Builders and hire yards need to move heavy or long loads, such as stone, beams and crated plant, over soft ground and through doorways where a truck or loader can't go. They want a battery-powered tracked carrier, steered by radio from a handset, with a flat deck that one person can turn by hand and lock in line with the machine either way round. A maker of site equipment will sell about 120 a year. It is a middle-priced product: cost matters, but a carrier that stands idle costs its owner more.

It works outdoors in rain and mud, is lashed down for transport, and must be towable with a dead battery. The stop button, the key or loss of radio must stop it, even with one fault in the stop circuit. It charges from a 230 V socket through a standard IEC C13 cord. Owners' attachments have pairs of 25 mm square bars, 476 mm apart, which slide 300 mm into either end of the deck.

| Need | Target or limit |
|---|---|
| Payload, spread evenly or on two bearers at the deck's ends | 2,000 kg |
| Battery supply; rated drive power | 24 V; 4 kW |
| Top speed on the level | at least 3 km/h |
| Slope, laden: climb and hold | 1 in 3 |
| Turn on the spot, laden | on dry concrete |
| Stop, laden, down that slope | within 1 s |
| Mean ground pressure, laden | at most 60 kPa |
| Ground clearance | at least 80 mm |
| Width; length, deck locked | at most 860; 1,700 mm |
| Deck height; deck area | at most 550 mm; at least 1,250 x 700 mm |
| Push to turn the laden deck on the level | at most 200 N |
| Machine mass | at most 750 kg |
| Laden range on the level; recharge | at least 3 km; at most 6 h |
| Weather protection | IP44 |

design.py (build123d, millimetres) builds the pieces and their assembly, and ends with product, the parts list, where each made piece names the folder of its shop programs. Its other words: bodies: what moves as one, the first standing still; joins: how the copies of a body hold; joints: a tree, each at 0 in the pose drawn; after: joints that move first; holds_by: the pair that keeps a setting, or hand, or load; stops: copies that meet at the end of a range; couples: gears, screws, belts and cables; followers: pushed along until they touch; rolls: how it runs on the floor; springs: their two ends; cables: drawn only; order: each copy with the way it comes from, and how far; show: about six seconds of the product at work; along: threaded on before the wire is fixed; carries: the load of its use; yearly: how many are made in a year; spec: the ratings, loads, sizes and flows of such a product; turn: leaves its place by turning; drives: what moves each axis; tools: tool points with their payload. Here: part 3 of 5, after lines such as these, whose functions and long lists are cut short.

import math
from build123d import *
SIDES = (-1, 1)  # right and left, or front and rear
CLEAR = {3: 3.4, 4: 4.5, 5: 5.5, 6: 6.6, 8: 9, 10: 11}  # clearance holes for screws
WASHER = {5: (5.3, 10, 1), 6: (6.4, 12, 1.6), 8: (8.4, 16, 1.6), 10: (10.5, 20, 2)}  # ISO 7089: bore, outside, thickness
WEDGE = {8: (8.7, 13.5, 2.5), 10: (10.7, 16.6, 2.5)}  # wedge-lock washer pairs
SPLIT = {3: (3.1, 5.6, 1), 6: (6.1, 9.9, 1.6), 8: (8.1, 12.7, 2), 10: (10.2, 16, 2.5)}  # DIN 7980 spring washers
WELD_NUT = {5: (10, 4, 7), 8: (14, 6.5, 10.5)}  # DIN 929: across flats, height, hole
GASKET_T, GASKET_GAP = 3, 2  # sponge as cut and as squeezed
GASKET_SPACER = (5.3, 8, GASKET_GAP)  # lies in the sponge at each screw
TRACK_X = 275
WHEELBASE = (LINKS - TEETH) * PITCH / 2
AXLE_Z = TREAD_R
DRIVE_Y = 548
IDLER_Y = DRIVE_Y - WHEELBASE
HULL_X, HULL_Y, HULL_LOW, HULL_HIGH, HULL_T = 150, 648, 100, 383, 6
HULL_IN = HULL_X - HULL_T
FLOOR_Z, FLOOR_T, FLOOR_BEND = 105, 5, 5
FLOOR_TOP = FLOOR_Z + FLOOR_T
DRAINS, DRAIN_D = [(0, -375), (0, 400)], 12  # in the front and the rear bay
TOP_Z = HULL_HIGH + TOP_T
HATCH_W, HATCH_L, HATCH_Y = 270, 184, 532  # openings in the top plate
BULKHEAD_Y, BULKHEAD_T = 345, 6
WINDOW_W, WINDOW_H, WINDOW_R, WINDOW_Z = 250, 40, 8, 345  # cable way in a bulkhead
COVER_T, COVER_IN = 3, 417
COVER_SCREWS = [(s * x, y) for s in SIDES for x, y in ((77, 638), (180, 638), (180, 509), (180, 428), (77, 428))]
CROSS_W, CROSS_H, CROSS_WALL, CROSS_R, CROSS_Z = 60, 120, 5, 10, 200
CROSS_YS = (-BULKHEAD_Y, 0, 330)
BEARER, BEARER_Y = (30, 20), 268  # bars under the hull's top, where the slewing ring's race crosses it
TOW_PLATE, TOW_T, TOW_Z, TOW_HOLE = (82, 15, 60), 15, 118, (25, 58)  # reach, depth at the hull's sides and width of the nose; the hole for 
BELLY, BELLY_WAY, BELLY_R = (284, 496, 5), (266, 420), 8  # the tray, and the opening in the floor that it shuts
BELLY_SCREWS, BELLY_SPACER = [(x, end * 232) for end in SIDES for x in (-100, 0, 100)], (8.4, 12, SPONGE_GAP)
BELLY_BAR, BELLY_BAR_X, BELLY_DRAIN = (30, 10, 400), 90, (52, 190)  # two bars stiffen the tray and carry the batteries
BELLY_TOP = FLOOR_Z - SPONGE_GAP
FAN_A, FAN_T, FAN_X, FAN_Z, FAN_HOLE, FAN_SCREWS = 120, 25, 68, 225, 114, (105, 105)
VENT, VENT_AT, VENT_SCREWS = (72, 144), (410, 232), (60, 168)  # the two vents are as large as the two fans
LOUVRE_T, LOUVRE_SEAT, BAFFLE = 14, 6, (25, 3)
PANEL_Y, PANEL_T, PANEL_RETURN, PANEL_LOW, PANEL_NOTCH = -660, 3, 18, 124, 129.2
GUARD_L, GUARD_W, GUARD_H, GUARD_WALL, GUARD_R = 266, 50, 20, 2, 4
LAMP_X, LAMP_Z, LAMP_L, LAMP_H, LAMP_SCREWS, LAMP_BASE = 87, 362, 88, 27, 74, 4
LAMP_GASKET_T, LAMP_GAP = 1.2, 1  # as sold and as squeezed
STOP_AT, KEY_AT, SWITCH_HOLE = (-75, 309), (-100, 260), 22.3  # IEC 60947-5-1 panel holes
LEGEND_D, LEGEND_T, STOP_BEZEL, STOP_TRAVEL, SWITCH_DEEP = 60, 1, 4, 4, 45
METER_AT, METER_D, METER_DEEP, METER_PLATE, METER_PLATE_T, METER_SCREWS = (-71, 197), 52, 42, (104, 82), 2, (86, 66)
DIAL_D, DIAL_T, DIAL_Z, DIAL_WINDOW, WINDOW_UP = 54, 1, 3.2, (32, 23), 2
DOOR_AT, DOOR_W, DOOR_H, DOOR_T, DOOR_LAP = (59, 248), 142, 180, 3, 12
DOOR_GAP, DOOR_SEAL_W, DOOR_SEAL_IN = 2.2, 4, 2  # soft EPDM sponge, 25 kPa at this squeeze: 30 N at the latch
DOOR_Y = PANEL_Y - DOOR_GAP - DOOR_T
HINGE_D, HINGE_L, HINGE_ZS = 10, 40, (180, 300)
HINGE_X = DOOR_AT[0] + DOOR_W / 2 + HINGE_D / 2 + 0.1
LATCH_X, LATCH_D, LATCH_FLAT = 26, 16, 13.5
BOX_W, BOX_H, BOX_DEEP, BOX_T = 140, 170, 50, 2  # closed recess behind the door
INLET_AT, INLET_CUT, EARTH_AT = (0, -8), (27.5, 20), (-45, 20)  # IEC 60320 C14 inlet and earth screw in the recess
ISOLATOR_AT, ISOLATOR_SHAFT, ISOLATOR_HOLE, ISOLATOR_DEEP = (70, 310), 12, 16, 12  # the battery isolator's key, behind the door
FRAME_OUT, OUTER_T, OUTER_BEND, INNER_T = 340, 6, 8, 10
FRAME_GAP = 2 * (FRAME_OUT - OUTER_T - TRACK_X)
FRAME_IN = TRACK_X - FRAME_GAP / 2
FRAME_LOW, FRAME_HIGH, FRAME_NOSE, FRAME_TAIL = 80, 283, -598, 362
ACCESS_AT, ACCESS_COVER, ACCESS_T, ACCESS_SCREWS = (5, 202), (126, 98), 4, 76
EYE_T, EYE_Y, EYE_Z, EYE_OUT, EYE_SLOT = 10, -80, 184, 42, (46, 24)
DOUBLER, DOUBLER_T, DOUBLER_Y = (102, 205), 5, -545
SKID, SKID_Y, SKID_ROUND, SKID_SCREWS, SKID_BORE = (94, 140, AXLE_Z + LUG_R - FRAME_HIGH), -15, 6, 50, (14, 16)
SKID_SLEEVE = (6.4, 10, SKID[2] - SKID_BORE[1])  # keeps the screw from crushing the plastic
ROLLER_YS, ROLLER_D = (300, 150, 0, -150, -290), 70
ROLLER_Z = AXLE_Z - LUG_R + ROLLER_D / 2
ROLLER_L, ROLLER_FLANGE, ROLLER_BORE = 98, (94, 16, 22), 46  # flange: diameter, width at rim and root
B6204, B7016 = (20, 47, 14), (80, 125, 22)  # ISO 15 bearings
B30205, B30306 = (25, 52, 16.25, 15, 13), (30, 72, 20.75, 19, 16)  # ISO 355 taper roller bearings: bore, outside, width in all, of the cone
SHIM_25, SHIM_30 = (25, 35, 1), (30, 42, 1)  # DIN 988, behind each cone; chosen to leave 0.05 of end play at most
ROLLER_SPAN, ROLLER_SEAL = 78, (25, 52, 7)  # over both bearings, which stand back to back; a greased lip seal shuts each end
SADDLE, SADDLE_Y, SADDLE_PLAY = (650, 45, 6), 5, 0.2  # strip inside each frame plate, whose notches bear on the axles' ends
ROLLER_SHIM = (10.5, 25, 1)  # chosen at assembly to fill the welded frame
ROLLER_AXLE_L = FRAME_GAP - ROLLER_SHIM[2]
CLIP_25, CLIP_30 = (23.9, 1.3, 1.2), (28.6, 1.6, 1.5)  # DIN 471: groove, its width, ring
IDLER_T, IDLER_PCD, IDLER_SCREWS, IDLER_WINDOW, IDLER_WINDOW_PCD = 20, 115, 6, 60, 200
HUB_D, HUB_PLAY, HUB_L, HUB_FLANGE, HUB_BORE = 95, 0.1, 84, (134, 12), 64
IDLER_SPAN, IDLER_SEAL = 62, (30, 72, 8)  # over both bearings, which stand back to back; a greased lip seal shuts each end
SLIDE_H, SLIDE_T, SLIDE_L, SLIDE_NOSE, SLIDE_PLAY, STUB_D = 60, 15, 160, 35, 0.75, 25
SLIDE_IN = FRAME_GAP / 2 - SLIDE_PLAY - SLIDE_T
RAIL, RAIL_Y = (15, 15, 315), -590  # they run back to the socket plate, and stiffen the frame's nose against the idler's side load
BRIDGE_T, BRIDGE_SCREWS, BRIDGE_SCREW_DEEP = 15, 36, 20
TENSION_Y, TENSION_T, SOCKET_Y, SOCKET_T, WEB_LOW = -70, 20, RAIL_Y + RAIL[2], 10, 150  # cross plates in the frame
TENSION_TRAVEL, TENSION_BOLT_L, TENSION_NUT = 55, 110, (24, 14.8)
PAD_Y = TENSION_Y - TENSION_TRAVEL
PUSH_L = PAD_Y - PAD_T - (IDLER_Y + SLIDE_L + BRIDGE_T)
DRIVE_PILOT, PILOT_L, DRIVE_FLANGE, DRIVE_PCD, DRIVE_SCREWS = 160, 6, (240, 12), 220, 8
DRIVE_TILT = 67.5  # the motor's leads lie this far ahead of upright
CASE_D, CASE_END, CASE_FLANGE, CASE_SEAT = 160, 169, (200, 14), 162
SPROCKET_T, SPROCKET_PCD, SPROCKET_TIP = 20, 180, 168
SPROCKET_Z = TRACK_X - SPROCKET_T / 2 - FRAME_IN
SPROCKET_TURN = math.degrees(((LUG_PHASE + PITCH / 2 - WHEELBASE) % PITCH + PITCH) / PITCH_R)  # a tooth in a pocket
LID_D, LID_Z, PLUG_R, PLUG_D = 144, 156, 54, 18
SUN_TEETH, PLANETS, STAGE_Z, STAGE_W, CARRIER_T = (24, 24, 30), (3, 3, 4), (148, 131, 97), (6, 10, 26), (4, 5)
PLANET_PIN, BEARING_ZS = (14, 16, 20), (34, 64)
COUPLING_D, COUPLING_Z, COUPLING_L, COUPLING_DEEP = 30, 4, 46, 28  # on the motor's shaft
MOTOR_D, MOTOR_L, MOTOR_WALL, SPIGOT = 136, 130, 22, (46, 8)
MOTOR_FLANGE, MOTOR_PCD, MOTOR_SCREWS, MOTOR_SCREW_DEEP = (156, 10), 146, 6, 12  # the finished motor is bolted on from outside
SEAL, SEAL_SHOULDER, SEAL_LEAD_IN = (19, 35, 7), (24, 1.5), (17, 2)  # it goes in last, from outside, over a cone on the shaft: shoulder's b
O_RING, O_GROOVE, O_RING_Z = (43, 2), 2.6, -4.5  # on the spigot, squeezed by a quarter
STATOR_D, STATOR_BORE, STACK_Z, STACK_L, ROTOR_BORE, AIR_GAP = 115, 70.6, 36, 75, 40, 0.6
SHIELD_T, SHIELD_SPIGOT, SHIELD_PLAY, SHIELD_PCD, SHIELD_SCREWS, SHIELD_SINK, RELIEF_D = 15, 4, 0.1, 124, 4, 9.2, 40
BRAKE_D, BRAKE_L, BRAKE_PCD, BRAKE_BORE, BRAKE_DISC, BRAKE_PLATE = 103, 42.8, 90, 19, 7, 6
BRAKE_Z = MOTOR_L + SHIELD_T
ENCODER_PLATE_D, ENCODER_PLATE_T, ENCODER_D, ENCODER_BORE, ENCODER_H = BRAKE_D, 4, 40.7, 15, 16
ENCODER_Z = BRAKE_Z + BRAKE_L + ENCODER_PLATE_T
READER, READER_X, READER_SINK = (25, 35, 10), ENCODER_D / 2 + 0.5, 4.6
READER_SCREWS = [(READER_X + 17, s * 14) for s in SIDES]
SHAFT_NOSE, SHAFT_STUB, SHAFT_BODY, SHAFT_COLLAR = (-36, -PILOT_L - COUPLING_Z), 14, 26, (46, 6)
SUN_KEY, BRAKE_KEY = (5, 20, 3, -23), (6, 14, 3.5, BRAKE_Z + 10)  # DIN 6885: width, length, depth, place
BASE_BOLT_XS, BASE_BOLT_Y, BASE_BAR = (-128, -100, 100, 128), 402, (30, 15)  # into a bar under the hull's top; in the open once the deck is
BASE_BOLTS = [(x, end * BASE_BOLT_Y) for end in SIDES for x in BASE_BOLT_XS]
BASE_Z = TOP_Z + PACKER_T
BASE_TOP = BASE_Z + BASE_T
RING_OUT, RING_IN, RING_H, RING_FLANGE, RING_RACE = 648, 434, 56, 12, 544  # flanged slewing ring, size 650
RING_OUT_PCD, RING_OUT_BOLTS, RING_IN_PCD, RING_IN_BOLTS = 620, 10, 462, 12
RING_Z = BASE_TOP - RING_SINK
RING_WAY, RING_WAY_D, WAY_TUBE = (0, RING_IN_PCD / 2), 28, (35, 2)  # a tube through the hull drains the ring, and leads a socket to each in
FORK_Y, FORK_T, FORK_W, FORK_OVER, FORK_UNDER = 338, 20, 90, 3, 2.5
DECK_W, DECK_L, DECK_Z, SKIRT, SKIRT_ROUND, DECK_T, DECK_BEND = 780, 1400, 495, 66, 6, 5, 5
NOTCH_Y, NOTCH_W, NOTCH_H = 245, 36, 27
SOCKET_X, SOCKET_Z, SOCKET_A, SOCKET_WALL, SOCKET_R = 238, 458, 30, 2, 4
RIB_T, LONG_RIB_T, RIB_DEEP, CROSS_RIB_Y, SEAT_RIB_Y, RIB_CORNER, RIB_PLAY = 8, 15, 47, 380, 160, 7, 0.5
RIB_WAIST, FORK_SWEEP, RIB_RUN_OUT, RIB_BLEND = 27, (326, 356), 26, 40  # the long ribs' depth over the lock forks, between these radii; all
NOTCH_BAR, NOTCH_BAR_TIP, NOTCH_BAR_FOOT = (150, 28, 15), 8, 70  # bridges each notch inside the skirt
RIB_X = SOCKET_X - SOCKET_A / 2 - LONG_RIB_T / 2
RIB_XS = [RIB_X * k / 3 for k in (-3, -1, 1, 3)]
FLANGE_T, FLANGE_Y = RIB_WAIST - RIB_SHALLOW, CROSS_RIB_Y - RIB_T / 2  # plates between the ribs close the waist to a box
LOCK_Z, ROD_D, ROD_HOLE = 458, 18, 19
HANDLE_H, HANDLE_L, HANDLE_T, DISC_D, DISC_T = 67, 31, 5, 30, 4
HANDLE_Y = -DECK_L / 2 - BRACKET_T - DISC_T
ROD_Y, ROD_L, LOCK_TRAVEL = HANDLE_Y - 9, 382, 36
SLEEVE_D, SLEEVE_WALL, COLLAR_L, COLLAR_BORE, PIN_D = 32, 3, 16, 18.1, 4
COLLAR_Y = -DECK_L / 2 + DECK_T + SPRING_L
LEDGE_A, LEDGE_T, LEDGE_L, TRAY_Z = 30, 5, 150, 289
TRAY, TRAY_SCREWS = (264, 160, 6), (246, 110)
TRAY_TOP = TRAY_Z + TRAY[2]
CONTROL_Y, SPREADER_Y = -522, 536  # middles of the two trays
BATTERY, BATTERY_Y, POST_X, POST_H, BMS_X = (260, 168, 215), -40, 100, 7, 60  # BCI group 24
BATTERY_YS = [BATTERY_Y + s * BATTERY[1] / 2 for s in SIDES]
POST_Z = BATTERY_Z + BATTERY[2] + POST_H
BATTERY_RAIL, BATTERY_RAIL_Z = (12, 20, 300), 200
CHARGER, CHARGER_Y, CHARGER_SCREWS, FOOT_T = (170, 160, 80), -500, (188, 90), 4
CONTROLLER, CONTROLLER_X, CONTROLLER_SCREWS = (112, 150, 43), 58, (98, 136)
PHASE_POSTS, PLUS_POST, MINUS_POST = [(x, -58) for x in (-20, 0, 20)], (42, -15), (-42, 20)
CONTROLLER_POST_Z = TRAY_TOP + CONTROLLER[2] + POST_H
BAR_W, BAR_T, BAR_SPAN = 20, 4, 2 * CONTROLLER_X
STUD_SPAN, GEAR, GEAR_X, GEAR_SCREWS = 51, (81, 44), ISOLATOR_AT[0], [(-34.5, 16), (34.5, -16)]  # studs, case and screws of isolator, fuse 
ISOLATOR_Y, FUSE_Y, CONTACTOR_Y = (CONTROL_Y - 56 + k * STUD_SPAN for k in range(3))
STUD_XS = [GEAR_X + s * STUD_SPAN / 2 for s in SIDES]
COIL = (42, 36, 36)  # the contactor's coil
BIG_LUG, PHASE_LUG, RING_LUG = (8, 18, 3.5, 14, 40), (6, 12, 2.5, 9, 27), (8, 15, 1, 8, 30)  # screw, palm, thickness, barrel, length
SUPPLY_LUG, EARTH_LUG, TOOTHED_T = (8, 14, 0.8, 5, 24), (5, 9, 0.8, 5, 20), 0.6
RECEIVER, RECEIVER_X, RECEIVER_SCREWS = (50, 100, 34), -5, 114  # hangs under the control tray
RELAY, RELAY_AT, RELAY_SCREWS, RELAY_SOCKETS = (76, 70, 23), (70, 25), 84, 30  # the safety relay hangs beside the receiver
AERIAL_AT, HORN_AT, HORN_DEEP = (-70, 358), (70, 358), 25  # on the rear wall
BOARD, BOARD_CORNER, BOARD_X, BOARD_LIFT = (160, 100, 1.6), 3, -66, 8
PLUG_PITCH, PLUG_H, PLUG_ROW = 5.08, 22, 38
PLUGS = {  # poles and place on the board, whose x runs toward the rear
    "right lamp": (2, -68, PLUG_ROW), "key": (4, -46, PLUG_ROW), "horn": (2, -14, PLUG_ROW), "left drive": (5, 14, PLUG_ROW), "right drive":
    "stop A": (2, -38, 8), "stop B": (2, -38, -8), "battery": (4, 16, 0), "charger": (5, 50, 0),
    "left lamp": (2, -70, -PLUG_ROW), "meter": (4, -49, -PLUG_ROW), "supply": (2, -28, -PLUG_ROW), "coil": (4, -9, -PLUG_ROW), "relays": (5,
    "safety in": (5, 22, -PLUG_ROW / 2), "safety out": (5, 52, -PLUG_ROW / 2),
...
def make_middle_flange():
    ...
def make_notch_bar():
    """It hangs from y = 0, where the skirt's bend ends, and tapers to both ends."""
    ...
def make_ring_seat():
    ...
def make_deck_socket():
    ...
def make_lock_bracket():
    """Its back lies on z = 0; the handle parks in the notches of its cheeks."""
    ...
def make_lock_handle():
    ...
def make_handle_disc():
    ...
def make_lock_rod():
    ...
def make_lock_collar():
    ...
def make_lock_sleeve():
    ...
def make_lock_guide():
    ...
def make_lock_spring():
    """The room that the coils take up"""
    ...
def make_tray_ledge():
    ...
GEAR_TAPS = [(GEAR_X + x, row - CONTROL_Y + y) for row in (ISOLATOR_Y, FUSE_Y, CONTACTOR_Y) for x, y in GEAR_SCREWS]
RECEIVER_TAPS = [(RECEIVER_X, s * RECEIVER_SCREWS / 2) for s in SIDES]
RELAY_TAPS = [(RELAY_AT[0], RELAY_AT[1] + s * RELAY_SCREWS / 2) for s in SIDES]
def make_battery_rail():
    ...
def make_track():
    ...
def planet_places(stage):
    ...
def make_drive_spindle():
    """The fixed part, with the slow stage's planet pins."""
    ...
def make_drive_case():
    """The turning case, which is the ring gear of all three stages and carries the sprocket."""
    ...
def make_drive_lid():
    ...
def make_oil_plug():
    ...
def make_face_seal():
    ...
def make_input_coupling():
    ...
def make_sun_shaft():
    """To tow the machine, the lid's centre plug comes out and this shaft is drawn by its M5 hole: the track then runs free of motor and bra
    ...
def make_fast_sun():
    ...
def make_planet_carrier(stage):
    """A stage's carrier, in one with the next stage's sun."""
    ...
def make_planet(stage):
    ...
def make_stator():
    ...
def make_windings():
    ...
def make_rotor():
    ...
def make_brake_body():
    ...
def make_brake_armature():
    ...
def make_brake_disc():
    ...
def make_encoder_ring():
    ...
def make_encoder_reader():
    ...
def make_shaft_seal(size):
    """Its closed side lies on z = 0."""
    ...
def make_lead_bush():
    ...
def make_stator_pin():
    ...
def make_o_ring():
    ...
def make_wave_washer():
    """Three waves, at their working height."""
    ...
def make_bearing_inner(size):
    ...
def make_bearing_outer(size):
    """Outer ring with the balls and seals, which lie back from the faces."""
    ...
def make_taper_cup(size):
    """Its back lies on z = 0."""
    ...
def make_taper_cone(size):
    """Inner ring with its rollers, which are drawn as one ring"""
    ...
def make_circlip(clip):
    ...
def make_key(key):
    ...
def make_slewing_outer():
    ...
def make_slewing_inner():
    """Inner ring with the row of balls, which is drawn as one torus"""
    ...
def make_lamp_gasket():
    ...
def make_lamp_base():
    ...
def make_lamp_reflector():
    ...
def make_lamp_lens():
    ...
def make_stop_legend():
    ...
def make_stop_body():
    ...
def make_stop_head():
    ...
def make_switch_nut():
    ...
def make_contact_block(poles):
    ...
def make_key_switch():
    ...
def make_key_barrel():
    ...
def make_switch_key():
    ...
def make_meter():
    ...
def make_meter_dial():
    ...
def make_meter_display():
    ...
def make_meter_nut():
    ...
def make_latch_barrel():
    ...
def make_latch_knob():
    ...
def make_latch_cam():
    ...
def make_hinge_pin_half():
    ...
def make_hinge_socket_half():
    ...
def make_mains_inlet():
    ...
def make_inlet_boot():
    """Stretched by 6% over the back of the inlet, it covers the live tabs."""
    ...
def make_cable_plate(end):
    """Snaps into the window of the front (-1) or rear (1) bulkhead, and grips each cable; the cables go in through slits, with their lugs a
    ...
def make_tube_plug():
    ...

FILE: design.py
def make_drain_plug(hole):
    rim = hole / 2
    with BuildPart() as plug:
        revolve(half_section((0, -2), (rim + 3, -2), (rim + 3, 0), (rim, 0), (rim, FLOOR_T), (rim + 0.8, FLOOR_T), (rim - 1, FLOOR_T + 3), (0, FLOOR_T + 3)), Axis.Z)
        with Locations((0, 0, FLOOR_T + 3)):
            Hole(rim - 2.5, FLOOR_T + 4)
        Box(hole - 5, 0.1, 4, mode=Mode.SUBTRACT)  # the slit opens under standing water
    return plug.part


def make_aerial():
    with BuildPart() as aerial:
        Cylinder(20, 12, align=UP)
        fillet(rims(aerial, (40, 12)), 5)
        Cylinder(6, 14, align=DOWN)
    return aerial.part


def make_horn():
    with BuildPart() as horn:
        Cylinder(14.5, 3, align=UP)
        fillet(rims(horn, (29, 3)), 1)
        Cylinder(11, HORN_DEEP, align=DOWN)
        with Locations((0, 0, 3)), PolarLocations(5, 6):
            Hole(1, 2)
    return horn.part


def make_fan():
    """Frame and impeller as one, with flat blades"""
    with BuildPart() as fan:
        with BuildSketch():
            RectangleRounded(FAN_A, FAN_A, 6)
            Circle(FAN_HOLE / 2, mode=Mode.SUBTRACT)
        extrude(amount=FAN_T)
        Cylinder(21, FAN_T - 1, align=UP)
        with PolarLocations(0, 2, 45, 180):
            Box(FAN_A, 4, 3, align=UP)  # struts
        with Locations((0, 0, FAN_T / 2 + 1)), PolarLocations(36, 7):
            Box(36, 24, 1.5, rotation=(35, 0, 0))
        with Locations(*corners(FAN_SCREWS)):
            Hole(4.3 / 2)
    return fan.part


def louvre(size, opening, screws):
    """Its slots slope and shed rain; the mat or screen behind them is left out"""
    with BuildPart() as hood:
        with BuildSketch():
            RectangleRounded(*size, 6)
        extrude(amount=LOUVRE_T)
        Box(*opening, LOUVRE_SEAT, align=UP, mode=Mode.SUBTRACT)
        with BuildSketch(Plane.YZ):
            with GridLocations(9, 0, round(opening[1] / 9), 1):
                Polygon((-3.5, LOUVRE_SEAT), (-8.5, LOUVRE_T), (-1.5, LOUVRE_T), (3.5, LOUVRE_SEAT), align=None)
        extrude(amount=opening[0] / 2, both=True, mode=Mode.SUBTRACT)
        with Locations(*[(x, y, LOUVRE_T) for x, y in screws]):
            CounterBoreHole(CLEAR[4] / 2, 4, LOUVRE_T - LOUVRE_SEAT)
    return hood.part


def make_fan_louvre():
    return louvre((FAN_A, FAN_A), (94, 106), corners(FAN_SCREWS))


def make_vent_louvre():
    return louvre((VENT[0] + 16, VENT_SCREWS[1] + 16), VENT, corners(VENT_SCREWS))


def make_isolator_bush():
    hole, shaft = ISOLATOR_HOLE / 2, ISOLATOR_SHAFT / 2
    with BuildPart() as bush:
        revolve(half_section((shaft, 2), (shaft, -BOX_T - 2), (hole - 0.5, -BOX_T - 2), (hole + 0.8, -BOX_T), (hole, -BOX_T), (hole, 0), (hole + 2.5, 0), (hole + 2.5, 2)), Axis.Z)
    return bush.part


def make_isolator_key():
    reach = ISOLATOR_Y - GEAR[1] / 2 + ISOLATOR_DEEP - (PANEL_Y + PANEL_T + BOX_DEEP - BOX_T)
    with BuildPart() as key:
        with Locations((0, 0, 3)):
            Cylinder(ISOLATOR_SHAFT / 2, reach + 3, align=DOWN)
            Cylinder(11, 4, align=UP)
        chamfer(rims(key, (ISOLATOR_SHAFT, -reach)), 1)
        with BuildSketch(Plane.XZ):
            with Locations((0, 18)):
                RectangleRounded(30, 26, 6)
        extrude(amount=3, both=True)
    return key.part


# ---------------------------------------------------------------- bought: electrics, their feet on z = 0

def make_battery():
    with BuildPart() as battery:
        Box(*BATTERY, align=UP)
        fillet(battery.edges().filter_by(Axis.Z), 8)
        with Locations((0, 0, BATTERY[2] + POST_H)), GridLocations(2 * POST_X, 0, 2, 1):
            Cylinder(9, POST_H, align=DOWN)
            Hole(8 / 2, 16)
        with Locations((0, 0, BATTERY[2])), GridLocations(2 * BMS_X, 0, 2, 1):
            Cylinder(7, POST_H, align=UP)  # CAN sockets of the BMS
    return battery.part


def make_charger():
    with BuildPart() as charger:
        Box(CHARGER_SCREWS[0] + 16, CHARGER[1], FOOT_T, align=UP)
        Box(*CHARGER, align=UP)
        with Locations((-25, 0, CHARGER[2])), GridLocations(12, 0, 9, 1):
            Box(7, CHARGER[1], 15, align=DOWN, mode=Mode.SUBTRACT)  # cooling fins
        with Locations(*corners(CHARGER_SCREWS)):
            Hole(CLEAR[5] / 2)
    return charger.part


def make_controller():
    with BuildPart() as controller:
        Box(*CONTROLLER, align=UP)
        with Locations(*[(x, y, FOOT_T) for x, y in corners(CONTROLLER[:2])]):
            Box(30, 30, CONTROLLER[2], align=UP, mode=Mode.SUBTRACT)
        with Locations(*corners(CONTROLLER_SCREWS)):
            Hole(CLEAR[5] / 2)
        with Locations((0, 0, CONTROLLER[2] + POST_H)):
            for thread, places in ((6, PHASE_POSTS), (8, (PLUS_POST, MINUS_POST))):
                with Locations(*places):
                    Cylinder(thread + 1, POST_H, align=DOWN)
                    Hole(thread / 2, 16)
        with Locations((0, -CONTROLLER[1] / 2, 20)):
            Box(36, 36, 20)  # keyed signal plug in its socket
    return controller.part


def switchgear_case():
    """Case and studs of isolator, fuse block and contactor."""
    high = POST_Z - TRAY_TOP
    with BuildPart() as case:
        Box(*GEAR, high - POST_H, align=UP)
        with Locations(*[(x, y, FOOT_T) for x, y in GEAR_SCREWS]):
            Box(12, 12, high, align=UP, mode=Mode.SUBTRACT)
            Hole(CLEAR[5] / 2)
        with Locations((0, 0, high)), GridLocations(STUD_SPAN, 0, 2, 1):
            Cylinder(9, POST_H, align=DOWN)
            Hole(8 / 2, 16)
    return case.part


def make_isolator():
    with BuildPart() as isolator:
        add(switchgear_case())
        with Locations(Plane.XZ.offset(GEAR[1] / 2) * Pos(0, ISOLATOR_AT[1] - TRAY_TOP)):
            Hole(ISOLATOR_SHAFT / 2 + 0.1, ISOLATOR_DEEP)
    return isolator.part


def make_fuse_block():
    with BuildPart() as block:
        add(switchgear_case())
        with Locations((0, 0, POST_Z - TRAY_TOP)):
            Box(24, 19, POST_H, align=DOWN)  # the fuse
    return block.part


def make_contactor():
    with BuildPart() as contactor:
        add(switchgear_case())
        with Locations((-(GEAR[0] + COIL[0]) / 2, 0)):
            Box(*COIL, align=UP)
    return contactor.part


def make_receiver():
    with BuildPart() as receiver:
        Box(*RECEIVER, align=UP)
        Box(RECEIVER[0], RECEIVER_SCREWS + 14, FOOT_T, align=UP)
        with GridLocations(0, RECEIVER_SCREWS, 1, 2):
            Hole(CLEAR[5] / 2)
        with Locations((0, 0, RECEIVER[2])), GridLocations(0, 30, 1, 3):
            Cylinder(7, 4, align=UP)  # sockets for the safety relays, the CAN lead and the aerial
    return receiver.part

def make_safety_relay():
    with BuildPart() as relay:
        Box(*RELAY, align=UP)
        Box(RELAY[0], RELAY_SCREWS + 14, FOOT_T, align=UP)
        with GridLocations(0, RELAY_SCREWS, 1, 2):
            Hole(CLEAR[5] / 2)
        with Locations((0, 0, RELAY[2])), GridLocations(RELAY_SOCKETS, 0, 2, 1):
            Cylinder(7, 4, align=UP)  # keyed sockets for its inputs and its contacts
    return relay.part


def make_board_plug(poles):
    """A keyed plug and its upright header as one piece; only the header is soldered"""
    with BuildPart() as plug:
        Box(poles * PLUG_PITCH + 2, 8.6, 12, align=UP)
        with Locations((0, 0, PLUG_H)):
            Box(poles * PLUG_PITCH, 12, PLUG_H - 12, align=DOWN)
    return plug.part


def make_lug(lug):
    screw, palm, thick, barrel, length = lug
    neck = palm / 2 + screw * 0.8
    with BuildPart() as piece:
        with BuildSketch():
            Circle(palm / 2)
            Rectangle(neck + 2, barrel, align=FROM_LEFT)
        extrude(amount=thick)
        with BuildSketch(Plane.YZ.offset(neck)):
            with Locations((0, barrel / 2 + 0.2)):
                Circle(barrel / 2 - 0.1)
        extrude(amount=length - neck)
        Hole(screw / 2 + 0.2)
    return piece.part


def make_cable_clip():
    """Its leg lies on z = 0, about the screw; band and lining are drawn as one"""
    with BuildPart() as clip:
        with BuildSketch(Plane.XZ):
            with Locations((-CLIP_SCREW, 0)):
                Rectangle(CLIP_SCREW + 6, CLIP_LEG, align=(Align.MIN, Align.MIN))
            with Locations((-CLIP_SCREW, CLIP_OUT / 2)):
                Circle(CLIP_OUT / 2)
                Circle(CLIP_D / 2, mode=Mode.SUBTRACT)
        extrude(amount=6, both=True)
        Hole(5.3 / 2)
    return clip.part


# ---------------------------------------------------------------- bought: screws, the bearing face on z = 0

HEXAGON = {5: (8, 3.5), 6: (10, 4), 8: (13, 5.3), 10: (16, 6.4), 16: (24, 10)}  # ISO 4017: across flats, height
CAP_HEAD = {3: (5.5, 2.5), 4: (7, 3), 5: (8.5, 4), 6: (10, 5), 8: (13, 6), 10: (16, 8)}  # ISO 4762: diameter, key


def make_nut(thread, flats, height):
    with BuildPart() as nut:
        with BuildSketch():
            RegularPolygon(flats / 2, 6, major_radius=False)
        extrude(amount=height)
        revolve(half_section((0, 0), (flats, 0), (flats, height - 0.3 * flats), (0.48 * flats, height), (0, height)), Axis.Z, mode=Mode.INTERSECT)
        if thread:
            Hole(thread / 2)
    return nut.part


def make_weld_nut(thread):
    flats, height, hole = WELD_NUT[thread]
    with BuildPart() as nut:
        add(make_nut(0, flats, height))
        Cylinder(hole / 2 - 0.1, 0.8, align=DOWN)
        Hole(thread / 2)
    return nut.part


def shank(thread, length):
    with BuildPart() as piece:
        Cylinder(thread / 2, length, align=DOWN)
        chamfer(rims(piece, (thread, -length)), min(0.12 * thread, 0.6))
    return piece.part


def key_socket(key, top):
    with BuildSketch(Plane.XY.offset(top)) as socket:
        RegularPolygon(key / 2, 6, major_radius=False)
    return socket.sketch


def make_hex_bolt(thread, length):
    with BuildPart() as bolt:
        add(make_nut(0, *HEXAGON[thread]))
        add(shank(thread, length))
    return bolt.part


def make_cap_screw(thread, length):
    head, key = CAP_HEAD[thread]
    with BuildPart() as screw:
        Cylinder(head / 2, thread, align=UP)
        chamfer(rims(screw, (head, thread)), 0.1 * thread)
        add(shank(thread, length))
        extrude(key_socket(key, thread), -0.55 * thread, mode=Mode.SUBTRACT)
    return screw.part


def make_countersunk_screw(thread, length):
    with BuildPart() as screw:
        Cone(thread / 2, 1.12 * thread, 0.62 * thread, align=DOWN)
        add(shank(thread, length))
        extrude(key_socket(0.625 * thread, 0), -0.45 * thread, mode=Mode.SUBTRACT)
    return screw.part


def make_set_screw(thread, length):
    with BuildPart() as screw:
        add(shank(thread, length))
        extrude(key_socket(2, 0), -2.3, mode=Mode.SUBTRACT)
    return screw.part


def make_washer(thread):
    return ring(*WASHER[thread])


def make_wedge_washer(thread):
    return ring(*WEDGE[thread])


def make_spring_washer(thread):
    """Pressed flat."""
    with BuildPart() as washer:
        add(ring(*SPLIT[thread]))
        Box(0.3, thread, thread, align=(Align.CENTER, Align.MIN, Align.MIN), mode=Mode.SUBTRACT)
    return washer.part


def make_toothed_washer():
    with BuildPart() as washer:
        add(ring(*WASHER[5][:2], TOOTHED_T))
        with PolarLocations(WASHER[5][1] / 2, 10):
            Box(2, 1, 2, mode=Mode.SUBTRACT)
    return washer.part


def make_spacer(bore, outside, length):
    return ring(bore, outside, length)


def make_spring_pin():
    with BuildPart() as pin:
        add(ring(PIN_D - 1.6, PIN_D, SLEEVE_D))
        Box(0.4, PIN_D, SLEEVE_D, align=(Align.CENTER, Align.MIN, Align.MIN), mode=Mode.SUBTRACT)
    return pin.part

# ---------------------------------------------------------------- where things sit

X, Y, Z = Vector(1, 0, 0), Vector(0, 1, 0), Vector(0, 0, 1)
OVER = Rot(180, 0, 0)


def facing(origin, z_way, x_way):
    return Plane(origin, x_way, z_way).location


def lengthwise(s, middle, thickness):
    """An upright plate along the machine on side s, drawn in (y, z)."""
    return facing((s * middle - thickness / 2, 0, 0), X, Y)


def crosswise(s, x, y, z, thickness):
    """An upright plate across the machine about y; its x points outward on side s."""
    return facing((s * x, y + s * thickness / 2, z), -s * Y, s * X)


def outward(s, x, y, z):
    return facing((s * x, y, z), s * X, Y)


def on_panel(at, out=0):
    return facing((at[0], PANEL_Y - out, at[1]), -Y, X)


def drive(s, turn=-DRIVE_TILT):
    return facing((s * FRAME_IN, DRIVE_Y, AXLE_Z), s * X, Z.rotate(Axis.X, -turn))


def motor(s):
    return drive(s) * Pos(0, 0, -PILOT_L) * OVER


def on_rear_wall(x, z, out=0):
    return facing((x, HULL_Y + out, z), Y, -X)


def waist_place(s, end):
    """A flange of the deck, turned or turned over so that its x points to side s and its y to that end."""
    return facing((0, 0, RIB_TOP - RIB_WAIST + FLANGE_T * (s != end)), s * end * Z, s * X)


def both_ends(place, half, width):
    """Two copies, each width thick, whose outer faces lie half from the middle."""
    return [place * Pos(0, 0, -half), place * Pos(0, 0, half - width)]


def facing_in(place, half):
    """Two copies that look at each other from half on each side of the middle."""
    return [place * Pos(0, 0, -half), place * Pos(0, 0, half) * OVER]


def facing_out(place, half):
    """Two copies that stand back to back, half on each side of the middle."""
    return [place * Pos(0, 0, -half) * OVER, place * Pos(0, 0, half)]


def spots(place, points, z=0):
    return [place * Pos(x, y, z) for x, y in points]


def raised(places, height):
    return [place * Pos(0, 0, height) for place in places]


def heading(x, y, z, angle):
    return Pos(x, y, z) * Rot(0, 0, angle)


ROLLERS = [outward(s, FRAME_IN + ROLLER_AXLE_L / 2, y, ROLLER_Z) for s in SIDES for y in ROLLER_YS]
IDLERS = [outward(s, TRACK_X, IDLER_Y, AXLE_Z) for s in SIDES]
BRIDGES = [facing((s * TRACK_X, IDLER_Y + SLIDE_L, AXLE_Z), Y, X) for s in SIDES]
DRIVES, OUTPUTS, MOTORS = [drive(s) for s in SIDES], [drive(s, SPROCKET_TURN) for s in SIDES], [motor(s) for s in SIDES]
MOTOR_BEARINGS = [m * Pos(0, 0, z) for m in MOTORS for z in (MOTOR_WALL - B6204[2], MOTOR_L - SHIELD_SPIGOT)]
ROLLER_BOLTS = [outward(s, FRAME_OUT, y, ROLLER_Z) for s in SIDES for y in ROLLER_YS]
ACCESS_BOLTS = [outward(s, FRAME_OUT + ACCESS_T, ACCESS_AT[0], ACCESS_AT[1] + k * ACCESS_SCREWS / 2) for s in SIDES for k in SIDES]
SKID_BOLTS = [Pos(s * TRACK_X + k * SKID_SCREWS / 2, SKID_Y, FRAME_HIGH) for s in SIDES for k in SIDES]
IDLER_BOLTS = [p * OVER for i in IDLERS for p in spots(i, bolt_circle(IDLER_PCD, IDLER_SCREWS), -IDLER_T / 2)]
DRIVE_BOLTS = [p for d in DRIVES for p in spots(d, bolt_circle(DRIVE_PCD, DRIVE_SCREWS), DRIVE_FLANGE[1])]
SPROCKET_BOLTS = [p for o in OUTPUTS for p in spots(o, bolt_circle(SPROCKET_PCD, DRIVE_SCREWS), SPROCKET_Z + SPROCKET_T)]
READER_BOLTS = [p for m in MOTORS for p in spots(m, READER_SCREWS, ENCODER_Z + READER[2] - READER_SINK)]
RING_BOLTS = [Pos(x, y, RING_Z + RING_H - RING_FLANGE) * OVER for x, y in bolt_circle(RING_IN_PCD, RING_IN_BOLTS)]
OUTER_RING_BOLTS = [Pos(x, y, RING_Z + RING_FLANGE + WEDGE[10][2]) for over_hull in (False, True) for x, y in outer_ring_bolts(over_hull)]
BELLY_AT = Pos(0, BATTERY_Y, BELLY_TOP - BELLY[2])
BELLY_BOLTS = [p * OVER for p in spots(BELLY_AT, BELLY_SCREWS)]
HATCHES = [heading(0, end * HATCH_Y, TOP_Z, 90 - 90 * end) for end in SIDES]
COVER_BOLTS = [Pos(x, end * y, TOP_Z + GASKET_GAP + COVER_T) for end in SIDES for x, y in COVER_SCREWS]
LAMPS = [on_panel((s * LAMP_X, LAMP_Z)) for s in SIDES]
HINGES = [Pos(HINGE_X, PANEL_Y - HINGE_D / 2, z) for z in HINGE_ZS]
RECESS = on_panel(DOOR_AT, -PANEL_T - BOX_DEEP)
EARTH = RECESS * Pos(*EARTH_AT) * OVER
LATCH = on_panel((LATCH_X, DOOR_AT[1]), PANEL_Y - DOOR_Y)
METER = on_panel(METER_AT, GASKET_GAP + METER_PLATE_T)
RIB_TOP = DECK_Z - DECK_T
TRAY_YS = (CONTROL_Y, SPREADER_Y)
FANS = [on_rear_wall(s * FAN_X, FAN_Z) for s in SIDES]
VENTS = [facing((s * HULL_IN, *VENT_AT), -s * X, s * Y) for s in SIDES]  # inside the hull, their slots falling outward
CLIPS = [facing((s * HULL_IN, end * CLIP_Y, CLIP_Z - CLIP_SCREW), -s * X, -Z) for s in SIDES for end in SIDES]
ISOLATOR_KEY = on_panel(ISOLATOR_AT, BOX_T - PANEL_T - BOX_DEEP)
LINK_BARS = [heading(x, y, POST_Z, 90) for x, y in ((STUD_XS[1], (ISOLATOR_Y + FUSE_Y) / 2), (STUD_XS[0], (FUSE_Y + CONTACTOR_Y) / 2))]
CONTROLLERS = [Pos(s * CONTROLLER_X, SPREADER_Y, TRAY_TOP) for s in SIDES]
TRAY_BOLTS = [p for y in TRAY_YS for p in spots(Pos(0, y, TRAY_TOP), corners(TRAY_SCREWS))]
CHARGER_BOLTS = spots(Pos(0, CHARGER_Y, FLOOR_TOP), corners(CHARGER_SCREWS), FOOT_T)
GEAR_BOLTS = spots(Pos(0, CONTROL_Y, TRAY_TOP), GEAR_TAPS, FOOT_T)
RECEIVER_BOLTS = spots(Pos(0, CONTROL_Y, TRAY_Z) * OVER, RECEIVER_TAPS, FOOT_T)
RELAY_BOLTS = [p * OVER for p in spots(Pos(0, CONTROL_Y, TRAY_Z), RELAY_TAPS, -FOOT_T)]
PLUS_Y, MINUS_Y, BAR_TOP = SPREADER_Y + PLUS_POST[1], SPREADER_Y + MINUS_POST[1], CONTROLLER_POST_Z + BAR_T
BIG_LUGS = [
    heading(POST_X, BATTERY_YS[0], POST_Z, 90), heading(POST_X, BATTERY_YS[1], POST_Z, -90),  # series link
    heading(-POST_X, BATTERY_YS[0], POST_Z, -90), heading(STUD_XS[0], ISOLATOR_Y, POST_Z, 125),  # plus to the isolator
    heading(STUD_XS[1], CONTACTOR_Y, POST_Z, 90), heading(POST_X, PLUS_Y, BAR_TOP, -90),  # contactor to the plus bar
    heading(-POST_X, MINUS_Y, BAR_TOP, -90), heading(-POST_X, BATTERY_YS[1], POST_Z, 90),  # minus bar to minus
]
CHARGER_LUG_AT, SUPPLY_LUG_AT = (heading(-POST_X, BATTERY_YS[1], POST_Z + BIG_LUG[2] + k * RING_LUG[2], angle) for k, angle in enumerate((-40, -80)))
PHASE_LUGS = [c * heading(x, y, CONTROLLER[2] + POST_H, -90) for c in CONTROLLERS for x, y in PHASE_POSTS]
STUD_BOLTS = [
    *raised(BIG_LUGS[:-1], BIG_LUG[2]), SUPPLY_LUG_AT * Pos(0, 0, SUPPLY_LUG[2]), Pos(POST_X - BAR_SPAN, PLUS_Y, BAR_TOP), Pos(BAR_SPAN - POST_X, MINUS_Y, BAR_TOP),
    *[bar * Pos(s * STUD_SPAN / 2, 0, BAR_T) for bar in LINK_BARS for s in SIDES],
]
BOARD_AT = heading(BOARD_X, CONTROL_Y, TRAY_TOP + BOARD_LIFT, 90)


def plugs_of(poles):
    return [BOARD_AT * Pos(x, y, BOARD[2]) for n, x, y in PLUGS.values() if n == poles]


def each(piece, places):
    return [place * piece for place in places]


if __name__ == "__main__":
    assembly = Compound(children=[
        Location((0, 0, FLOOR_Z)) * make_hull_floor(),  # Hull floor-1
        *each(make_hull_side(), [lengthwise(s, HULL_X - HULL_T / 2, HULL_T) for s in SIDES]),  # Hull side
        *each(make_bulkhead(), [crosswise(1, 0, end * BULKHEAD_Y, FLOOR_TOP, BULKHEAD_T) for end in SIDES]),  # Bulkhead
        Location((0, 0, HULL_HIGH)) * make_hull_top(),  # Hull top-1
        Location((*RING_WAY, FLOOR_TOP)) * make_access_tube(),  # Access tube-1
        *each(make_base_bar(), [facing((0, end * BASE_BOLT_Y, HULL_HIGH - BASE_BAR[1] / 2), X, Y) for end in SIDES]),  # Base bar
        *each(make_ring_bearer(), [facing((0, end * BEARER_Y, HULL_HIGH - BEARER[1] / 2), X, Y) for end in SIDES]),  # Ring bearer
        facing((0, HULL_Y - FLOOR_T - BAFFLE[0] / 2, TRAY_Z + BAFFLE[1] / 2), X, Y) * make_air_baffle(),  # Air baffle-1
        Location((0, HULL_Y, TOW_Z)) * make_tow_plate(),  # Tow plate-1
        on_panel((0, 0)) * make_front_panel(),  # Front panel-1
        RECESS * make_socket_box(),  # Socket box-1
        *each(make_box_end(), [RECESS * facing((s * (BOX_W + BOX_T) / 2 - BOX_T / 2, 0, 0), X, Y) for s in SIDES]),  # Box end
        facing((-GUARD_L / 2, PANEL_Y - GUARD_W / 2, PANEL_LOW + GUARD_H / 2), X, Y) * make_guard_ledge(),  # Guard ledge-1
        *each(make_cross_member(), [outward(s, HULL_X, y, CROSS_Z) for s in SIDES for y in CROSS_YS]),  # Cross member
        *each(make_motor_tunnel(), [outward(s, HULL_X, DRIVE_Y, AXLE_Z) for s in SIDES]),  # Motor tunnel
        *each(make_tray_ledge(), [facing((s * HULL_IN, y, TRAY_Z), -s * Y, -s * X) for s in SIDES for y in TRAY_YS]),  # Tray ledge
        *each(make_battery_rail(), [facing((s * (HULL_IN - BATTERY_RAIL[0] / 2), BATTERY_Y - BATTERY_RAIL[2] / 2, BATTERY_RAIL_Z), Y, X) for s in SIDES]),  # Battery rail
        *each(make_hatch_gasket(), HATCHES),  # Hatch gasket
        *each(make_hatch_cover(), raised(HATCHES, GASKET_GAP)),  # Hatch cover
        *each(make_spacer(*GASKET_SPACER), raised(COVER_BOLTS, -COVER_T - GASKET_GAP)),  # Cover spacer
        *each(make_washer(5), COVER_BOLTS),  # Cover washer
        *each(make_hex_bolt(5, 16), raised(COVER_BOLTS, WASHER[5][2])),  # Cover bolt
        *each(make_drain_plug(DRAIN_D), [*spots(Pos(0, 0, FLOOR_Z), DRAINS), BELLY_AT * Pos(*BELLY_DRAIN)]),  # Drain plug
        Location((*RING_WAY, FLOOR_Z)) * make_drain_plug(RING_WAY_D),  # Access plug-1
        facing((0, -BULKHEAD_Y - BULKHEAD_T / 2, WINDOW_Z), -Y, X) * make_cable_plate(-1),  # Front cable plate-1
        facing((0, BULKHEAD_Y + BULKHEAD_T / 2, WINDOW_Z), Y, -X) * make_cable_plate(1),  # Rear cable plate-1

        *each(make_inner_plate(), [lengthwise(s, FRAME_IN - INNER_T / 2, INNER_T) for s in SIDES]),  # Inner plate
        *each(make_drive_plate(), [Pos(0, DRIVE_Y, AXLE_Z) * lengthwise(s, FRAME_IN - INNER_T / 2, INNER_T) for s in SIDES]),  # Drive plate
        facing((-FRAME_OUT, 0, 0), X, Y) * make_right_outer_plate(),  # Right outer plate-1
        facing((FRAME_OUT, 0, 0), X, Y) * make_left_outer_plate(),  # Left outer plate-1
        *each(make_end_plate(), [crosswise(s, FRAME_OUT, FRAME_TAIL + EYE_T / 2, EYE_Z, EYE_T) for s in SIDES]),  # End plate
        *each(make_lashing_eye(), [crosswise(s, FRAME_OUT, EYE_Y, EYE_Z, EYE_T) for s in SIDES]),  # Lashing eye
        *each(make_idler_doubler(), [Pos(s * TRACK_X, DOUBLER_Y, FRAME_HIGH) for s in SIDES]),  # Idler doubler
        *each(make_tension_plate(), [crosswise(s, TRACK_X, TENSION_Y + TENSION_T / 2, AXLE_Z, TENSION_T) for s in SIDES]),  # Tension plate
        *each(make_socket_plate(), [crosswise(s, TRACK_X, SOCKET_Y + SOCKET_T / 2, AXLE_Z, SOCKET_T) for s in SIDES]),  # Socket plate
        *each(make_slide_rail(), [facing((s * x, RAIL_Y, z), Y, X) for s in SIDES for x, z in corners((FRAME_GAP - RAIL[0], SLIDE_H + 2 * SLIDE_PLAY + RAIL[1]), (TRACK_X, AXLE_Z))]),  # Slide rail
        *each(make_roller_saddle(), [lengthwise(s, TRACK_X + k * (FRAME_GAP - SADDLE[2]) / 2, SADDLE[2]) for s in SIDES for k in SIDES]),  # Roller saddle
        *each(make_tension_cover(), [outward(s, FRAME_OUT, *ACCESS_AT) for s in SIDES]),  # Tension cover
        *each(make_weld_nut(8), [p * OVER for p in raised(ACCESS_BOLTS, -ACCESS_T - OUTER_T)]),  # Side nut
        *each(make_washer(8), ACCESS_BOLTS),  # Side washer
        *each(make_hex_bolt(8, 20), raised(ACCESS_BOLTS, WASHER[8][2])),  # Side bolt
        *each(make_track_skid(), [Pos(s * TRACK_X, SKID_Y, FRAME_HIGH) for s in SIDES]),  # Track skid
        *each(make_spacer(*SKID_SLEEVE), SKID_BOLTS),  # Skid sleeve
        *each(make_washer(6), raised(SKID_BOLTS, SKID_SLEEVE[2])),  # Skid washer
        *each(make_cap_screw(6, 16), raised(SKID_BOLTS, SKID_SLEEVE[2] + WASHER[6][2])),  # Skid screw
        *each(make_track(), [Pos(s * TRACK_X, IDLER_Y + WHEELBASE / 2, AXLE_Z) for s in SIDES]),  # Track

        *each(make_roller(), ROLLERS),  # Roller
        *each(make_roller_axle(), ROLLERS),  # Roller axle
        *each(make_taper_cone(B30205), [p for r in ROLLERS for p in facing_out(r, ROLLER_SPAN / 2 - B30205[2])]),  # Roller bearing inner
        *each(make_taper_cup(B30205), [p for r in ROLLERS for p in facing_out(r, ROLLER_SPAN / 2 - B30205[2])]),  # Roller bearing outer
        *each(make_spacer(*SHIM_25), [p for r in ROLLERS for p in facing_out(r, ROLLER_SPAN / 2)]),  # Roller bearing shim
        *each(make_circlip(CLIP_25), [p for r in ROLLERS for p in facing_out(r, ROLLER_SPAN / 2 + SHIM_25[2])]),  # Roller circlip
        *each(make_shaft_seal(ROLLER_SEAL), [p for r in ROLLERS for p in facing_in(r, ROLLER_L / 2)]),  # Roller seal
        *each(make_spacer(*ROLLER_SHIM), raised(ROLLERS, ROLLER_AXLE_L / 2)),  # Roller shim
        *each(make_washer(10), ROLLER_BOLTS),  # Roller washer
        *each(make_spring_washer(10), raised(ROLLER_BOLTS, WASHER[10][2])),  # Roller spring washer
        *each(make_hex_bolt(10, 140), raised(ROLLER_BOLTS, WASHER[10][2] + SPLIT[10][2])),  # Roller bolt

        *each(make_idler_disc(), raised(IDLERS, -IDLER_T / 2)),  # Idler disc
        *each(make_idler_hub(), IDLERS),  # Idler hub
        *each(make_wedge_washer(8), IDLER_BOLTS),  # Idler washer
        *each(make_cap_screw(8, 35), raised(IDLER_BOLTS, WEDGE[8][2])),  # Idler screw
        *each(make_idler_axle(), IDLERS),  # Idler axle
        *each(make_taper_cone(B30306), [p for i in IDLERS for p in facing_out(i, IDLER_SPAN / 2 - B30306[2])]),  # Idler bearing inner
        *each(make_taper_cup(B30306), [p for i in IDLERS for p in facing_out(i, IDLER_SPAN / 2 - B30306[2])]),  # Idler bearing outer
        *each(make_spacer(*SHIM_30), [p for i in IDLERS for p in facing_out(i, IDLER_SPAN / 2)]),  # Idler bearing shim
        *each(make_circlip(CLIP_30), [p for i in IDLERS for p in facing_out(i, IDLER_SPAN / 2 + SHIM_30[2])]),  # Idler circlip
        *each(make_shaft_seal(IDLER_SEAL), [p for i in IDLERS for p in facing_in(i, HUB_L / 2)]),  # Idler seal
        *each(make_slide_block(), [p for i in IDLERS for p in both_ends(i, SLIDE_IN + SLIDE_T, SLIDE_T)]),  # Slide block
        *each(make_yoke_bridge(), BRIDGES),  # Yoke bridge
        *each(make_cap_screw(8, 30), [p for b in BRIDGES for p in spots(b, corners((2 * SLIDE_IN + SLIDE_T, BRIDGE_SCREWS)), BRIDGE_T)]),  # Yoke screw
        *each(make_push_tube(), raised(BRIDGES, BRIDGE_T)),  # Push tube
        *each(make_push_pad(), raised(BRIDGES, BRIDGE_T + PUSH_L)),  # Push pad
        *each(make_hex_bolt(16, TENSION_BOLT_L), [facing((s * TRACK_X, PAD_Y + TENSION_BOLT_L, AXLE_Z), Y, X) for s in SIDES]),  # Tension bolt
        *each(make_nut(16, *TENSION_NUT), [facing((s * TRACK_X, TENSION_Y + TENSION_T, AXLE_Z), Y, X) for s in SIDES]),  # Tension nut

        *each(make_drive_spindle(), DRIVES),  # Drive spindle
        *each(make_drive_case(), OUTPUTS),  # Drive case
        *each(make_drive_lid(), raised(OUTPUTS, LID_Z)),  # Drive lid
        *each(make_oil_plug(), [o * Pos(k * PLUG_R, 0, CASE_END - 5) for o in OUTPUTS for k in (-1, 0, 1)]),  # Oil plug
        *each(make_face_seal(), raised(DRIVES, 22)),  # Face seal
        *each(make_bearing_inner(B7016), [d * Pos(0, 0, z) for d in DRIVES for z in BEARING_ZS]),  # Main bearing inner
        *each(make_bearing_outer(B7016), [d * Pos(0, 0, z) for d in DRIVES for z in BEARING_ZS]),  # Main bearing outer
        *each(make_input_coupling(), raised(DRIVES, COUPLING_Z)),  # Input coupling
        *each(make_sun_shaft(), DRIVES),  # Sun shaft
        *each(make_fast_sun(), raised(DRIVES, STAGE_Z[0] - 0.8)),  # Fast sun
        *each(make_planet_carrier(0), DRIVES),  # Fast carrier
        *each(make_planet_carrier(1), DRIVES),  # Planet carrier
        *each(make_planet(0), [p for d in DRIVES for p in spots(d, planet_places(0), STAGE_Z[0])]),  # Fast planet
        *each(make_planet(1), [p for d in DRIVES for p in spots(d, planet_places(1), STAGE_Z[1])]),  # Mid planet
        *each(make_planet(2), [p for d in DRIVES for p in spots(d, planet_places(2), STAGE_Z[2])]),  # Slow planet
        *each(make_wedge_washer(10), DRIVE_BOLTS),  # Drive washer
        *each(make_cap_screw(10, 25), raised(DRIVE_BOLTS, WEDGE[10][2])),  # Drive screw
        *each(make_sprocket(), raised(OUTPUTS, SPROCKET_Z)),  # Sprocket
        *each(make_wedge_washer(10), SPROCKET_BOLTS),  # Sprocket washer
        *each(make_cap_screw(10, 35), raised(SPROCKET_BOLTS, WEDGE[10][2])),  # Sprocket screw

        *each(make_motor_housing(), MOTORS),  # Motor housing
        *each(make_shaft_seal(SEAL), [m * Pos(0, 0, SEAL[2] - SPIGOT[1]) * OVER for m in MOTORS]),  # Shaft seal
        *each(make_o_ring(), raised(MOTORS, O_RING_Z)),  # Motor O-ring
        *each(make_cap_screw(5, 20), [p for m in MOTORS for p in spots(m, motor_screw_places(), MOTOR_FLANGE[1])]),  # Motor screw
        *each(make_stator_pin(), [m * stator_pin_place() * OVER for m in MOTORS]),  # Stator pin
        *each(make_stator(), raised(MOTORS, STACK_Z)),  # Stator
        *each(make_windings(), raised(MOTORS, STACK_Z)),  # Windings
        *each(make_rotor(), raised(MOTORS, STACK_Z)),  # Rotor
        *each(make_motor_shaft(), MOTORS),  # Motor shaft
        *each(make_bearing_inner(B6204), MOTOR_BEARINGS),  # Motor bearing inner
        *each(make_bearing_outer(B6204), MOTOR_BEARINGS),  # Motor bearing outer

        *each(make_key(SUN_KEY), [m * key_place(SUN_KEY, SHAFT_STUB) for m in MOTORS]),  # Sun key
        *each(make_key(BRAKE_KEY), [m * key_place(BRAKE_KEY, BRAKE_BORE) for m in MOTORS]),  # Brake key
        *each(make_wave_washer(), raised(MOTORS, MOTOR_L - SHIELD_SPIGOT + B6204[2])),  # Wave washer
        *each(make_motor_shield(), raised(MOTORS, MOTOR_L)),  # Motor shield
        *each(make_countersunk_screw(4, 25), [p for m in MOTORS for p in spots(m, bolt_circle(SHIELD_PCD, SHIELD_SCREWS, 45), BRAKE_Z)]),  # Shield screw
        *each(make_brake_body(), raised(MOTORS, BRAKE_Z)),  # Brake body
        *each(make_brake_armature(), raised(MOTORS, BRAKE_Z + BRAKE_DISC)),  # Brake armature
        *each(make_brake_disc(), raised(MOTORS, BRAKE_Z)),  # Brake disc
        *each(make_encoder_plate(), raised(MOTORS, BRAKE_Z + BRAKE_L)),  # Encoder plate
        *each(make_cap_screw(5, 55), [p for m in MOTORS for p in spots(m, bolt_circle(BRAKE_PCD, 3, 60), ENCODER_Z)]),  # Brake screw
        *each(make_encoder_ring(), raised(MOTORS, ENCODER_Z)),  # Encoder ring
        *each(make_set_screw(4, 6), [m * Location((-ENCODER_BORE / 2 - 6, 0, ENCODER_Z + ENCODER_H - 4), (0, -90, 0)) for m in MOTORS]),  # Encoder set screw
        *each(make_encoder_reader(), raised(MOTORS, ENCODER_Z)),  # Encoder reader
        *each(make_spring_washer(3), READER_BOLTS),  # Reader washer
        *each(make_cap_screw(3, 10), raised(READER_BOLTS, SPLIT[3][2])),  # Reader screw
        *each(make_lead_bush(), [p for m in MOTORS for p in spots(m, lead_places(), BRAKE_Z)]),  # Lead bush

        Location((0, 0, BASE_Z)) * make_turntable_base(),  # Turntable base-1
        Location((0, 0, TOP_Z)) * make_base_packer(),  # Base packer-1
        *each(make_lock_fork(), [crosswise(end, 0, end * FORK_Y, BASE_TOP, FORK_T) for end in SIDES]),  # Lock fork
        *each(make_wedge_washer(10), spots(Pos(0, 0, BASE_TOP), BASE_BOLTS)),  # Base washer
        *each(make_cap_screw(10, 40), spots(Pos(0, 0, BASE_TOP), BASE_BOLTS, WEDGE[10][2])),  # Base bolt
        Location((0, 0, RING_Z)) * make_slewing_outer(),  # Slewing ring outer-1
        Location((0, 0, RING_Z)) * make_slewing_inner(),  # Slewing ring inner-1
        *each(make_wedge_washer(10), raised(OUTER_RING_BOLTS, -WEDGE[10][2])),  # Outer ring washer
        *each(make_hex_bolt(10, 30), OUTER_RING_BOLTS[:6]),  # Outer ring bolt
        *each(make_hex_bolt(10, 25), OUTER_RING_BOLTS[6:]),  # Short ring bolt
        *each(make_wedge_washer(10), RING_BOLTS),  # Ring washer
        *each(make_hex_bolt(10, 25), raised(RING_BOLTS, WEDGE[10][2])),  # Inner ring bolt
        Location((0, 0, DECK_Z)) * make_deck_skin(),  # Deck skin-1
        *each(make_long_rib(), [Pos(0, 0, RIB_TOP) * lengthwise(1, x, LONG_RIB_T) for x in RIB_XS[1:3]]),  # Long rib
        *each(make_outer_rib(), [Pos(0, 0, RIB_TOP) * lengthwise(s, RIB_X, LONG_RIB_T) for s in SIDES]),  # Outer rib
        *each(make_cross_rib(), [crosswise(1, 0, end * CROSS_RIB_Y, RIB_TOP, RIB_T) for end in SIDES]),  # Cross rib
        *each(make_seat_rib(), [crosswise(s, RIB_X + LONG_RIB_T / 2, end * SEAT_RIB_Y, RIB_TOP, RIB_T) for s in SIDES for end in SIDES]),  # Seat rib
        Location((0, 0, RING_Z + RING_H)) * make_ring_seat(),  # Ring seat-1
        *each(make_side_flange(), [waist_place(s, end) for end in SIDES for s in SIDES]),  # Side flange
        *each(make_middle_flange(), [waist_place(end, end) for end in SIDES]),  # Middle flange
        *each(make_notch_bar(), [Pos(0, end * NOTCH_Y, RIB_TOP - DECK_BEND) * lengthwise(s, DECK_W / 2 - DECK_T - NOTCH_BAR[2] / 2, NOTCH_BAR[2]) for s in SIDES for end in SIDES]),  # Notch bar
        *each(make_deck_socket(), [facing((s * SOCKET_X, end * DECK_L / 2, SOCKET_Z), -end * Y, X) for end in SIDES for s in SIDES]),  # Deck socket
        *each(make_tube_plug(), [facing((s * SOCKET_X, end * DECK_L / 2, SOCKET_Z), end * Y, X) for end in SIDES for s in SIDES]),  # Tube plug
        facing((0, -DECK_L / 2, LOCK_Z), -Y, X) * make_lock_bracket(),  # Lock bracket-1
        facing((0, DECK_T - DECK_L / 2, LOCK_Z), Y, X) * make_lock_sleeve(),  # Lock sleeve-1
        facing((0, RIB_T / 2 - CROSS_RIB_Y, LOCK_Z), Y, X) * make_lock_guide(),  # Lock guide-1
        facing((0, DECK_T - DECK_L / 2, LOCK_Z), Y, X) * make_lock_spring(),  # Lock spring-1
        facing((0, ROD_Y, LOCK_Z), Y, Z) * make_lock_rod(),  # Lock rod-1
        facing((HANDLE_T / 2, HANDLE_Y, LOCK_Z), -X, -Y) * make_lock_handle(),  # Lock handle-1
        facing((0, HANDLE_Y, LOCK_Z), Y, X) * make_handle_disc(),  # Handle disc-1
        facing((0, COLLAR_Y, LOCK_Z), Y, Z) * make_lock_collar(),  # Lock collar-1
        Location((0, COLLAR_Y + COLLAR_L / 2, LOCK_Z - SLEEVE_D / 2)) * make_spring_pin(),  # Spring pin-1

        *each(make_lamp_gasket(), raised(LAMPS, LAMP_GAP - LAMP_GASKET_T)),  # Lamp gasket
        *each(make_lamp_base(), raised(LAMPS, LAMP_GAP)),  # Lamp base
        *each(make_lamp_reflector(), raised(LAMPS, LAMP_BASE)),  # Lamp reflector
        *each(make_lamp_lens(), raised(LAMPS, LAMP_BASE)),  # Lamp lens
        *each(make_cap_screw(3, 12), [p * Pos(k * LAMP_SCREWS / 2, 0, LAMP_BASE + 5) for p in LAMPS for k in SIDES]),  # Lamp screw
        on_panel(STOP_AT) * make_stop_legend(),  # Stop legend-1
        on_panel(STOP_AT, LEGEND_T) * make_stop_body(),  # Stop body-1
        on_panel(STOP_AT, LEGEND_T) * make_stop_head(),  # Stop head-1
        on_panel(STOP_AT, -PANEL_T - 5) * make_switch_nut(),  # Stop nut-1
        on_panel(STOP_AT, LEGEND_T - 12) * make_contact_block(2),  # Stop contacts-1
        on_panel(KEY_AT) * make_key_switch(),  # Key switch-1
        on_panel(KEY_AT) * Rot(0, 0, 45) * make_key_barrel(),  # Key barrel-1
        on_panel(KEY_AT) * Rot(0, 0, 45) * make_switch_key(),  # Key-1
        on_panel(KEY_AT, -PANEL_T - 5) * make_switch_nut(),  # Key nut-1
        on_panel(KEY_AT, -12) * make_contact_block(2),  # Key contacts-1
        *each(make_weld_nut(5), [p * OVER for p in spots(on_panel(METER_AT), corners(METER_SCREWS), -PANEL_T)]),  # Panel nut
        on_panel(METER_AT, GASKET_GAP - GASKET_T) * make_meter_gasket(),  # Meter gasket-1
        *each(make_spacer(*GASKET_SPACER), spots(on_panel(METER_AT), corners(METER_SCREWS))),  # Meter spacer
        on_panel(METER_AT, GASKET_GAP) * make_meter_plate(),  # Meter plate-1
        *each(make_washer(5), spots(METER, corners(METER_SCREWS))),  # Meter washer
        *each(make_cap_screw(5, 12), spots(METER, corners(METER_SCREWS), WASHER[5][2])),  # Meter screw
        METER * make_meter(),  # Meter-1
        METER * Pos(0, 0, DIAL_Z) * make_meter_dial(),  # Meter dial-1
        METER * Pos(0, 0, DIAL_Z) * make_meter_display(),  # Meter display-1
        on_panel(METER_AT, GASKET_GAP - 6) * make_meter_nut(),  # Meter nut-1
        on_panel(DOOR_AT, DOOR_GAP) * make_door(),  # Door-1
        on_panel(DOOR_AT, DOOR_GAP - GASKET_T) * make_door_gasket(),  # Door gasket-1
        *each(make_hinge_pin_half(), HINGES),  # Hinge pin half
        *each(make_hinge_socket_half(), HINGES),  # Hinge socket half
        LATCH * make_latch_barrel(),  # Latch barrel-1
        LATCH * make_latch_knob(),  # Latch knob-1
        LATCH * Pos(0, 0, -DOOR_T - 3) * make_nut(LATCH_D, 19, 3),  # Latch nut-1
        on_panel((LATCH_X, DOOR_AT[1]), -PANEL_T - 3) * make_latch_cam(),  # Latch cam-1
        RECESS * Pos(*INLET_AT, BOX_T) * make_mains_inlet(),  # Mains inlet-1
        RECESS * Pos(*INLET_AT, -7.5) * make_inlet_boot(),  # Inlet boot-1
        EARTH * make_lug(EARTH_LUG),  # Earth lug-1
        EARTH * Pos(0, 0, EARTH_LUG[2]) * make_cap_screw(5, 10),  # Earth screw-1
        RECESS * Pos(*EARTH_AT, BOX_T) * make_toothed_washer(),  # Toothed washer-1
        RECESS * Pos(*EARTH_AT, BOX_T + TOOTHED_T) * make_nut(5, 8, 4.7),  # Earth nut-1
        facing((AERIAL_AT[0], HULL_Y, AERIAL_AT[1]), Y, X) * make_aerial(),  # Aerial-1
        facing((AERIAL_AT[0], HULL_Y - FLOOR_T, AERIAL_AT[1]), -Y, X) * make_nut(12, 17, 4),  # Aerial nut-1
        facing((HORN_AT[0], HULL_Y, HORN_AT[1]), Y, X) * make_horn(),  # Horn-1
        facing((HORN_AT[0], HULL_Y - FLOOR_T, HORN_AT[1]), -Y, X) * make_switch_nut(),  # Horn nut-1
        *each(make_fan(), FANS),  # Fan
